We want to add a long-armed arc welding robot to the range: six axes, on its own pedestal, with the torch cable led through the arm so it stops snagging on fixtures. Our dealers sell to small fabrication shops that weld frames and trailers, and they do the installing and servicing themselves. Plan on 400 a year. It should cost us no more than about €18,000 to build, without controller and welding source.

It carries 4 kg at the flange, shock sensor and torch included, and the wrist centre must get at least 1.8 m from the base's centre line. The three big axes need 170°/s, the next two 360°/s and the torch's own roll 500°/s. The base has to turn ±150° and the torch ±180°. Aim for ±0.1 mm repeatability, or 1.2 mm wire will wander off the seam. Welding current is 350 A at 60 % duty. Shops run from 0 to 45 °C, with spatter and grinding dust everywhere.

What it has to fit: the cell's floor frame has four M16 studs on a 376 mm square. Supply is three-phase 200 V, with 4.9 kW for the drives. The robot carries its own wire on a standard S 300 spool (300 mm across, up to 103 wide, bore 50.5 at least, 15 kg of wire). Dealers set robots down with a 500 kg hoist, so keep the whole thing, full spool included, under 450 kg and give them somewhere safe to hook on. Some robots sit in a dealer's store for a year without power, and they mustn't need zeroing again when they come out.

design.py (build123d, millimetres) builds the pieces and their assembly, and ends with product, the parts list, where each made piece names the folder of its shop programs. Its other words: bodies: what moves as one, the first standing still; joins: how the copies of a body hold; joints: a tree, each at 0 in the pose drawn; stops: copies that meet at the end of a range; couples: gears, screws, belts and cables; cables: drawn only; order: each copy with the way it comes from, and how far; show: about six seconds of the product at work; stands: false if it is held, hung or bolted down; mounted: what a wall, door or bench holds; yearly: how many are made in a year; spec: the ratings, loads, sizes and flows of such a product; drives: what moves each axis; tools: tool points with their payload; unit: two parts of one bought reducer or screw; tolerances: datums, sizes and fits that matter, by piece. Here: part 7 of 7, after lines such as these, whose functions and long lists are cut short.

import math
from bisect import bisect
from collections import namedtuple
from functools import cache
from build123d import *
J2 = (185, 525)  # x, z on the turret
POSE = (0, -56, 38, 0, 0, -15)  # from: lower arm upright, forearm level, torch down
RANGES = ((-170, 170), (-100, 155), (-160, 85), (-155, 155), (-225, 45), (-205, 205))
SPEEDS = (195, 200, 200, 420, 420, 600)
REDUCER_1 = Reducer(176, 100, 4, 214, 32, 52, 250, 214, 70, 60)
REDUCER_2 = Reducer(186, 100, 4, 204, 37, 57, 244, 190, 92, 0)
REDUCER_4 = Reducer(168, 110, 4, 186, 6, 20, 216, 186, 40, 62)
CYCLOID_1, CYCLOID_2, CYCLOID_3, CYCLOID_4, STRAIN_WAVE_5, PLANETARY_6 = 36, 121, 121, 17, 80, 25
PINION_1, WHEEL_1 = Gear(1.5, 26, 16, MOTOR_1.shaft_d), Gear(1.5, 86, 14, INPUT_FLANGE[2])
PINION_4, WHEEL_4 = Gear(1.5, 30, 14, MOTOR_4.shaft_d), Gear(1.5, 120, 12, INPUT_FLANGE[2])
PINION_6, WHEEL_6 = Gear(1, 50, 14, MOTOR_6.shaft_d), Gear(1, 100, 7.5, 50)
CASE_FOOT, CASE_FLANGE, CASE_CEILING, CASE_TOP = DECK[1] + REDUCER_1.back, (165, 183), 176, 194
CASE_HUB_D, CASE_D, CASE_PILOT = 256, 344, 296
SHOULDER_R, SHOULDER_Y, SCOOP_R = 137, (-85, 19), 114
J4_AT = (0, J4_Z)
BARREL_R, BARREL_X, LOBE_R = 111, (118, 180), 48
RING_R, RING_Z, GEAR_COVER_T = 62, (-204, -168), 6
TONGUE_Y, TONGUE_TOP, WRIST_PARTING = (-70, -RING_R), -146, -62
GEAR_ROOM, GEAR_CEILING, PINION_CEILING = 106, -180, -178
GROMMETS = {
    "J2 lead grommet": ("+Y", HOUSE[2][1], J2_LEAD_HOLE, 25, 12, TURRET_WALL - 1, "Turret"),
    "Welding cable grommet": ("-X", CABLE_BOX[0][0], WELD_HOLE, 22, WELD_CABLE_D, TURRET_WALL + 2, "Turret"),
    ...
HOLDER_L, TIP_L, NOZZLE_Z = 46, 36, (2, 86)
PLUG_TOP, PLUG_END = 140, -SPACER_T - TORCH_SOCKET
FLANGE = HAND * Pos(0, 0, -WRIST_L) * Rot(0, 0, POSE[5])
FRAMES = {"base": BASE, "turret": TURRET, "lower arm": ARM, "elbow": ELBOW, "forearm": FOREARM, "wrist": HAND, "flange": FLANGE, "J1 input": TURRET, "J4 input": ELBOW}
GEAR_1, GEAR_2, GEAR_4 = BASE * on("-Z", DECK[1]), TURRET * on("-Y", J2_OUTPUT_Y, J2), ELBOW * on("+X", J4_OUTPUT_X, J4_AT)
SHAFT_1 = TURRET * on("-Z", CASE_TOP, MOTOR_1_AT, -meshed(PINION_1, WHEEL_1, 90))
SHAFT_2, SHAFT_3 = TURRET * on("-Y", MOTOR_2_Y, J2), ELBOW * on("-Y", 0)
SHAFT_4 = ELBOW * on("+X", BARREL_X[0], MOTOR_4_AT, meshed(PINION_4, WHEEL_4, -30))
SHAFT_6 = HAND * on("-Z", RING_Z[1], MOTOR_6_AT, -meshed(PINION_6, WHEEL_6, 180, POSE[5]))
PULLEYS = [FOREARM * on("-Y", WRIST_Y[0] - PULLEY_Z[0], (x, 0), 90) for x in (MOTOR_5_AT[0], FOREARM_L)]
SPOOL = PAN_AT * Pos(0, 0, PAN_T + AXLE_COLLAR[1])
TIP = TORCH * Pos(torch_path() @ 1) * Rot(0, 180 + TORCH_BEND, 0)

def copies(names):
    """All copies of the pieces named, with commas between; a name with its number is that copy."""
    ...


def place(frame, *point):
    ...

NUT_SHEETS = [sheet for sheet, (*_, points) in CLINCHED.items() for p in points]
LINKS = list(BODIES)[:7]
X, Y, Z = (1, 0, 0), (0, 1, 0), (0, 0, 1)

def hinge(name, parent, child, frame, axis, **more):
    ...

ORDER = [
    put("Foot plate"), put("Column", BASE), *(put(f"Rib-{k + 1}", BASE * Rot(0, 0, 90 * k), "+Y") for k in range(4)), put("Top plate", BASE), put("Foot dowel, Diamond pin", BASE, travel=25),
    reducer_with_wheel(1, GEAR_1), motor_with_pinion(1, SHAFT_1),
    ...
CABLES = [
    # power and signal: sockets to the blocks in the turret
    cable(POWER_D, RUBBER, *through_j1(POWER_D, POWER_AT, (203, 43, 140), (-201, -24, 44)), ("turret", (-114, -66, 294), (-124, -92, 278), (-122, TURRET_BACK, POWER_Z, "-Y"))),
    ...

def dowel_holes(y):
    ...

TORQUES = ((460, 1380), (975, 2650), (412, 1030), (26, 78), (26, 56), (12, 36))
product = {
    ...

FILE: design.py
    "joins": [
        *([plate, upright, "weld"] for plate in copies("Foot plate, Top plate") for upright in copies("Column, Rib")), *(["Column-1", rib, "weld"] for rib in copies("Rib")),  # MAG fillet welds
        ["J1 seal-1", "Gear case-1", "press"], ["J4 seal-1", "Elbow housing-1", "press"], ["J6 seal-1", "Gear cover-1", "press"], ["Dowel-1", "Flange shaft-1", "press"],
        *([f"{name}-1", f"{casting}-1", "press"] for name, (*_, casting) in GROMMETS.items()),
        *([f"Clinch nut-{k}", f"{sheet}-1", "press"] for k, sheet in enumerate(NUT_SHEETS, 1)),  # the sheet flows into their grooves
        *([dowel, "J6 housing-1", "press"] for dowel in copies("Wrist dowel")),
        ["J4 tube bush-1", "J4 guide tube-1", "snap"], ["J1 tube bush-1", "J1 guide tube-1", "snap"],
        ["J5 guide tube-1", "Wrist arm-1", "press"], ["Lead grip-1", "J5 guide tube-1", "press"], ["Wrist grommet-1", "Wrist arm-1", "press"],
        ["Foot dowel-1", "Top plate-1", "press"], ["Diamond pin-1", "Top plate-1", "press"], ["Beam dowel-1", "Beam-1", "press"], *([cushion, "Stop plate-1", "glue"] for cushion in copies("Stop cushion")),
        ["Neck collar-1", "Neck jacket-1", "weld"],  # TIG; the keyway then sets the plane of the bend
        ["J6 pinion-1", "J6 rotor-1", "glue"],  # retaining compound; it takes the play out of the pinion's key
        ["Tip holder-1", "Torch neck-1", "solder"],  # silver brazed with a torch
    ],
    "joints": [
        *(hinge(f"J{k + 1}", LINKS[k], LINKS[k + 1], FRAMES[LINKS[k + 1]], axis, range=[end - POSE[k] for end in RANGES[k]]) for k, axis in enumerate((Z, Y, Y, X, Y, Z))),
        hinge("J1 input", "turret", "J1 input", GEAR_1, Z), hinge("J1 rotor", "turret", "J1 rotor", SHAFT_1, Z), hinge("J2 rotor", "turret", "J2 rotor", SHAFT_2, Z), hinge("J3 rotor", "elbow", "J3 rotor", SHAFT_3, Z),
        hinge("J4 input", "elbow", "J4 input", GEAR_4, Z), hinge("J4 rotor", "elbow", "J4 rotor", SHAFT_4, Z), hinge("J5 input", "forearm", "J5 input", PULLEYS[1], Z),
        hinge("J5 rotor", "forearm", "J5 rotor", PULLEYS[0], Z), hinge("J6 rotor", "wrist", "J6 rotor", SHAFT_6, Z),
        hinge("spool", "turret", "spool", SPOOL, Z, holds_by=copies("Brake washer, Spool")),
    ],
    "stops": [*({"joint": "J1", "at": end + past - POSE[0], "between": [cushion, "Turret-1"]} for end, past, cushion in zip(RANGES[0], (-1.7, 1.7), ("Stop cushion-2", "Stop cushion-1"))),
              *({"joint": "J3", "at": end + past - POSE[2], "between": [buffer, "Lower arm-1"]} for end, past, buffer in zip(RANGES[2], (-1, 1), ("J3 buffer-2", "J3 buffer-1")))],
    "couples": [
        {"follows": "J1 input", "drive": "J1", "ratio": -CYCLOID_1, "between": copies("J1 reducer input, J1 reducer output"), "unit": True},
        {"follows": "J1 rotor", "drive": "J1 input", "ratio": -WHEEL_1.teeth / PINION_1.teeth, "between": copies("J1 pinion, J1 wheel")},
        {"follows": "J2 rotor", "drive": "J2", "ratio": -CYCLOID_2, "between": copies("J2 input gear, J2 reducer output"), "unit": True},
        {"follows": "J3 rotor", "drive": "J3", "ratio": CYCLOID_3, "between": copies("J3 input gear, J3 reducer output"), "unit": True},
        {"follows": "J4 input", "drive": "J4", "ratio": -CYCLOID_4, "between": copies("J4 reducer input, J4 reducer output"), "unit": True},
        {"follows": "J4 rotor", "drive": "J4 input", "ratio": -WHEEL_4.teeth / PINION_4.teeth, "between": copies("J4 pinion, J4 wheel")},
        {"follows": "J5 input", "drive": "J5", "ratio": STRAIN_WAVE_5, "between": copies("J5 wave generator, J5 reducer output"), "unit": True},
        {"follows": "J5 rotor", "drive": "J5 input", "between": copies("Motor pulley, Wrist pulley"), "belt": "Toothed belt-1"},
        {"follows": "J6 rotor", "drive": "J6", "ratio": WHEEL_6.teeth / PINION_6.teeth, "between": copies("J6 pinion, J6 wheel")},
    ],
    "drives": [{"joint": f"J{k + 1}", "by": copies(f"J{k + 1} motor, J{k + 1} rotor"), "rated": rated, "peak": peak, "speed": SPEEDS[k], "brake": True} for k, (rated, peak) in enumerate(TORQUES)],
    "tools": [{"on": "Flange shaft-1", "at": place(FLANGE, 0, 0, 0), "payload_kg": 4}],
    "cables": CABLES,
    "order": ORDER,
    "show": [
        {"move": {"J1": -55, "J2": 60, "J3": -30, "J4": 0, "J5": -20, "J6": 35}, "seconds": 1.4},
        {"move": {"J1": -55, "J2": 88, "J3": -36, "J4": 25, "J5": -35, "J6": -70}, "seconds": 0.8},
        {"move": {"J1": -20, "J2": 84, "J3": -30, "J4": -25, "J5": -35, "J6": -20, "spool": 90}, "seconds": 1.6, "steady": True},
        {"move": {"J1": -12, "J2": 74, "J3": -14, "J4": -30, "J5": -42, "J6": 150, "spool": 150}, "seconds": 1.1, "steady": True},
        {"move": {"J1": 0, "J2": 0, "J3": 0, "J4": 0, "J5": 0, "J6": 0}, "seconds": 1.4},
    ],
    "stands": False,
    "mounted": copies("Foot plate, Anchor stud"),  # the studs stand in the cell's floor frame, which is left out
    "spec": {"grams": 390000, "volts": 200, "watts": 4900, "celsius": [0, 45],
             "flows": [{"of": "argon", "bar": 0.2, "in": place(FLANGE, 0, 0, PLUG_TOP - 3), "out": place(TIP, 6, 0, NOZZLE_Z[1] - 3), "bore": 1.5}]},
    "tolerances": {
        "Gear case": {"features": [{"at": [0, 0, CASE_FOOT + 10], "d": REDUCER_1.spigot_d, "size": "H8"}, {"at": [CASE_PILOT / 2, 0, CASE_TOP - 5], "size": "h8"}]},
        "Turret": {"features": [{"at": [0, 0, CASE_TOP - 5], "d": CASE_PILOT, "size": "H8"}, {"at": [J2[0], SHOULDER_Y[0] + 10, J2[1]], "d": REDUCER_2.spigot_d, "size": "H8"}]},
        "Elbow housing": {"features": [{"at": [BARREL_X[1] - 10, *J4_AT], "d": REDUCER_4.spigot_d, "size": "H8"}]},
        "Wrist arm": {"features": dowel_holes(TONGUE_Y[1] - 3)},
        "J6 housing": {"features": [*dowel_holes(TONGUE_Y[1] + 2), {"at": [0, GEAR_ROOM / 2, RING_Z[0] + 2], "size": "H7"}]},
        "Gear cover": {"features": [{"at": [0, GEAR_ROOM / 2, RING_Z[0] + 1.5], "size": "h7"}]},
    },
}
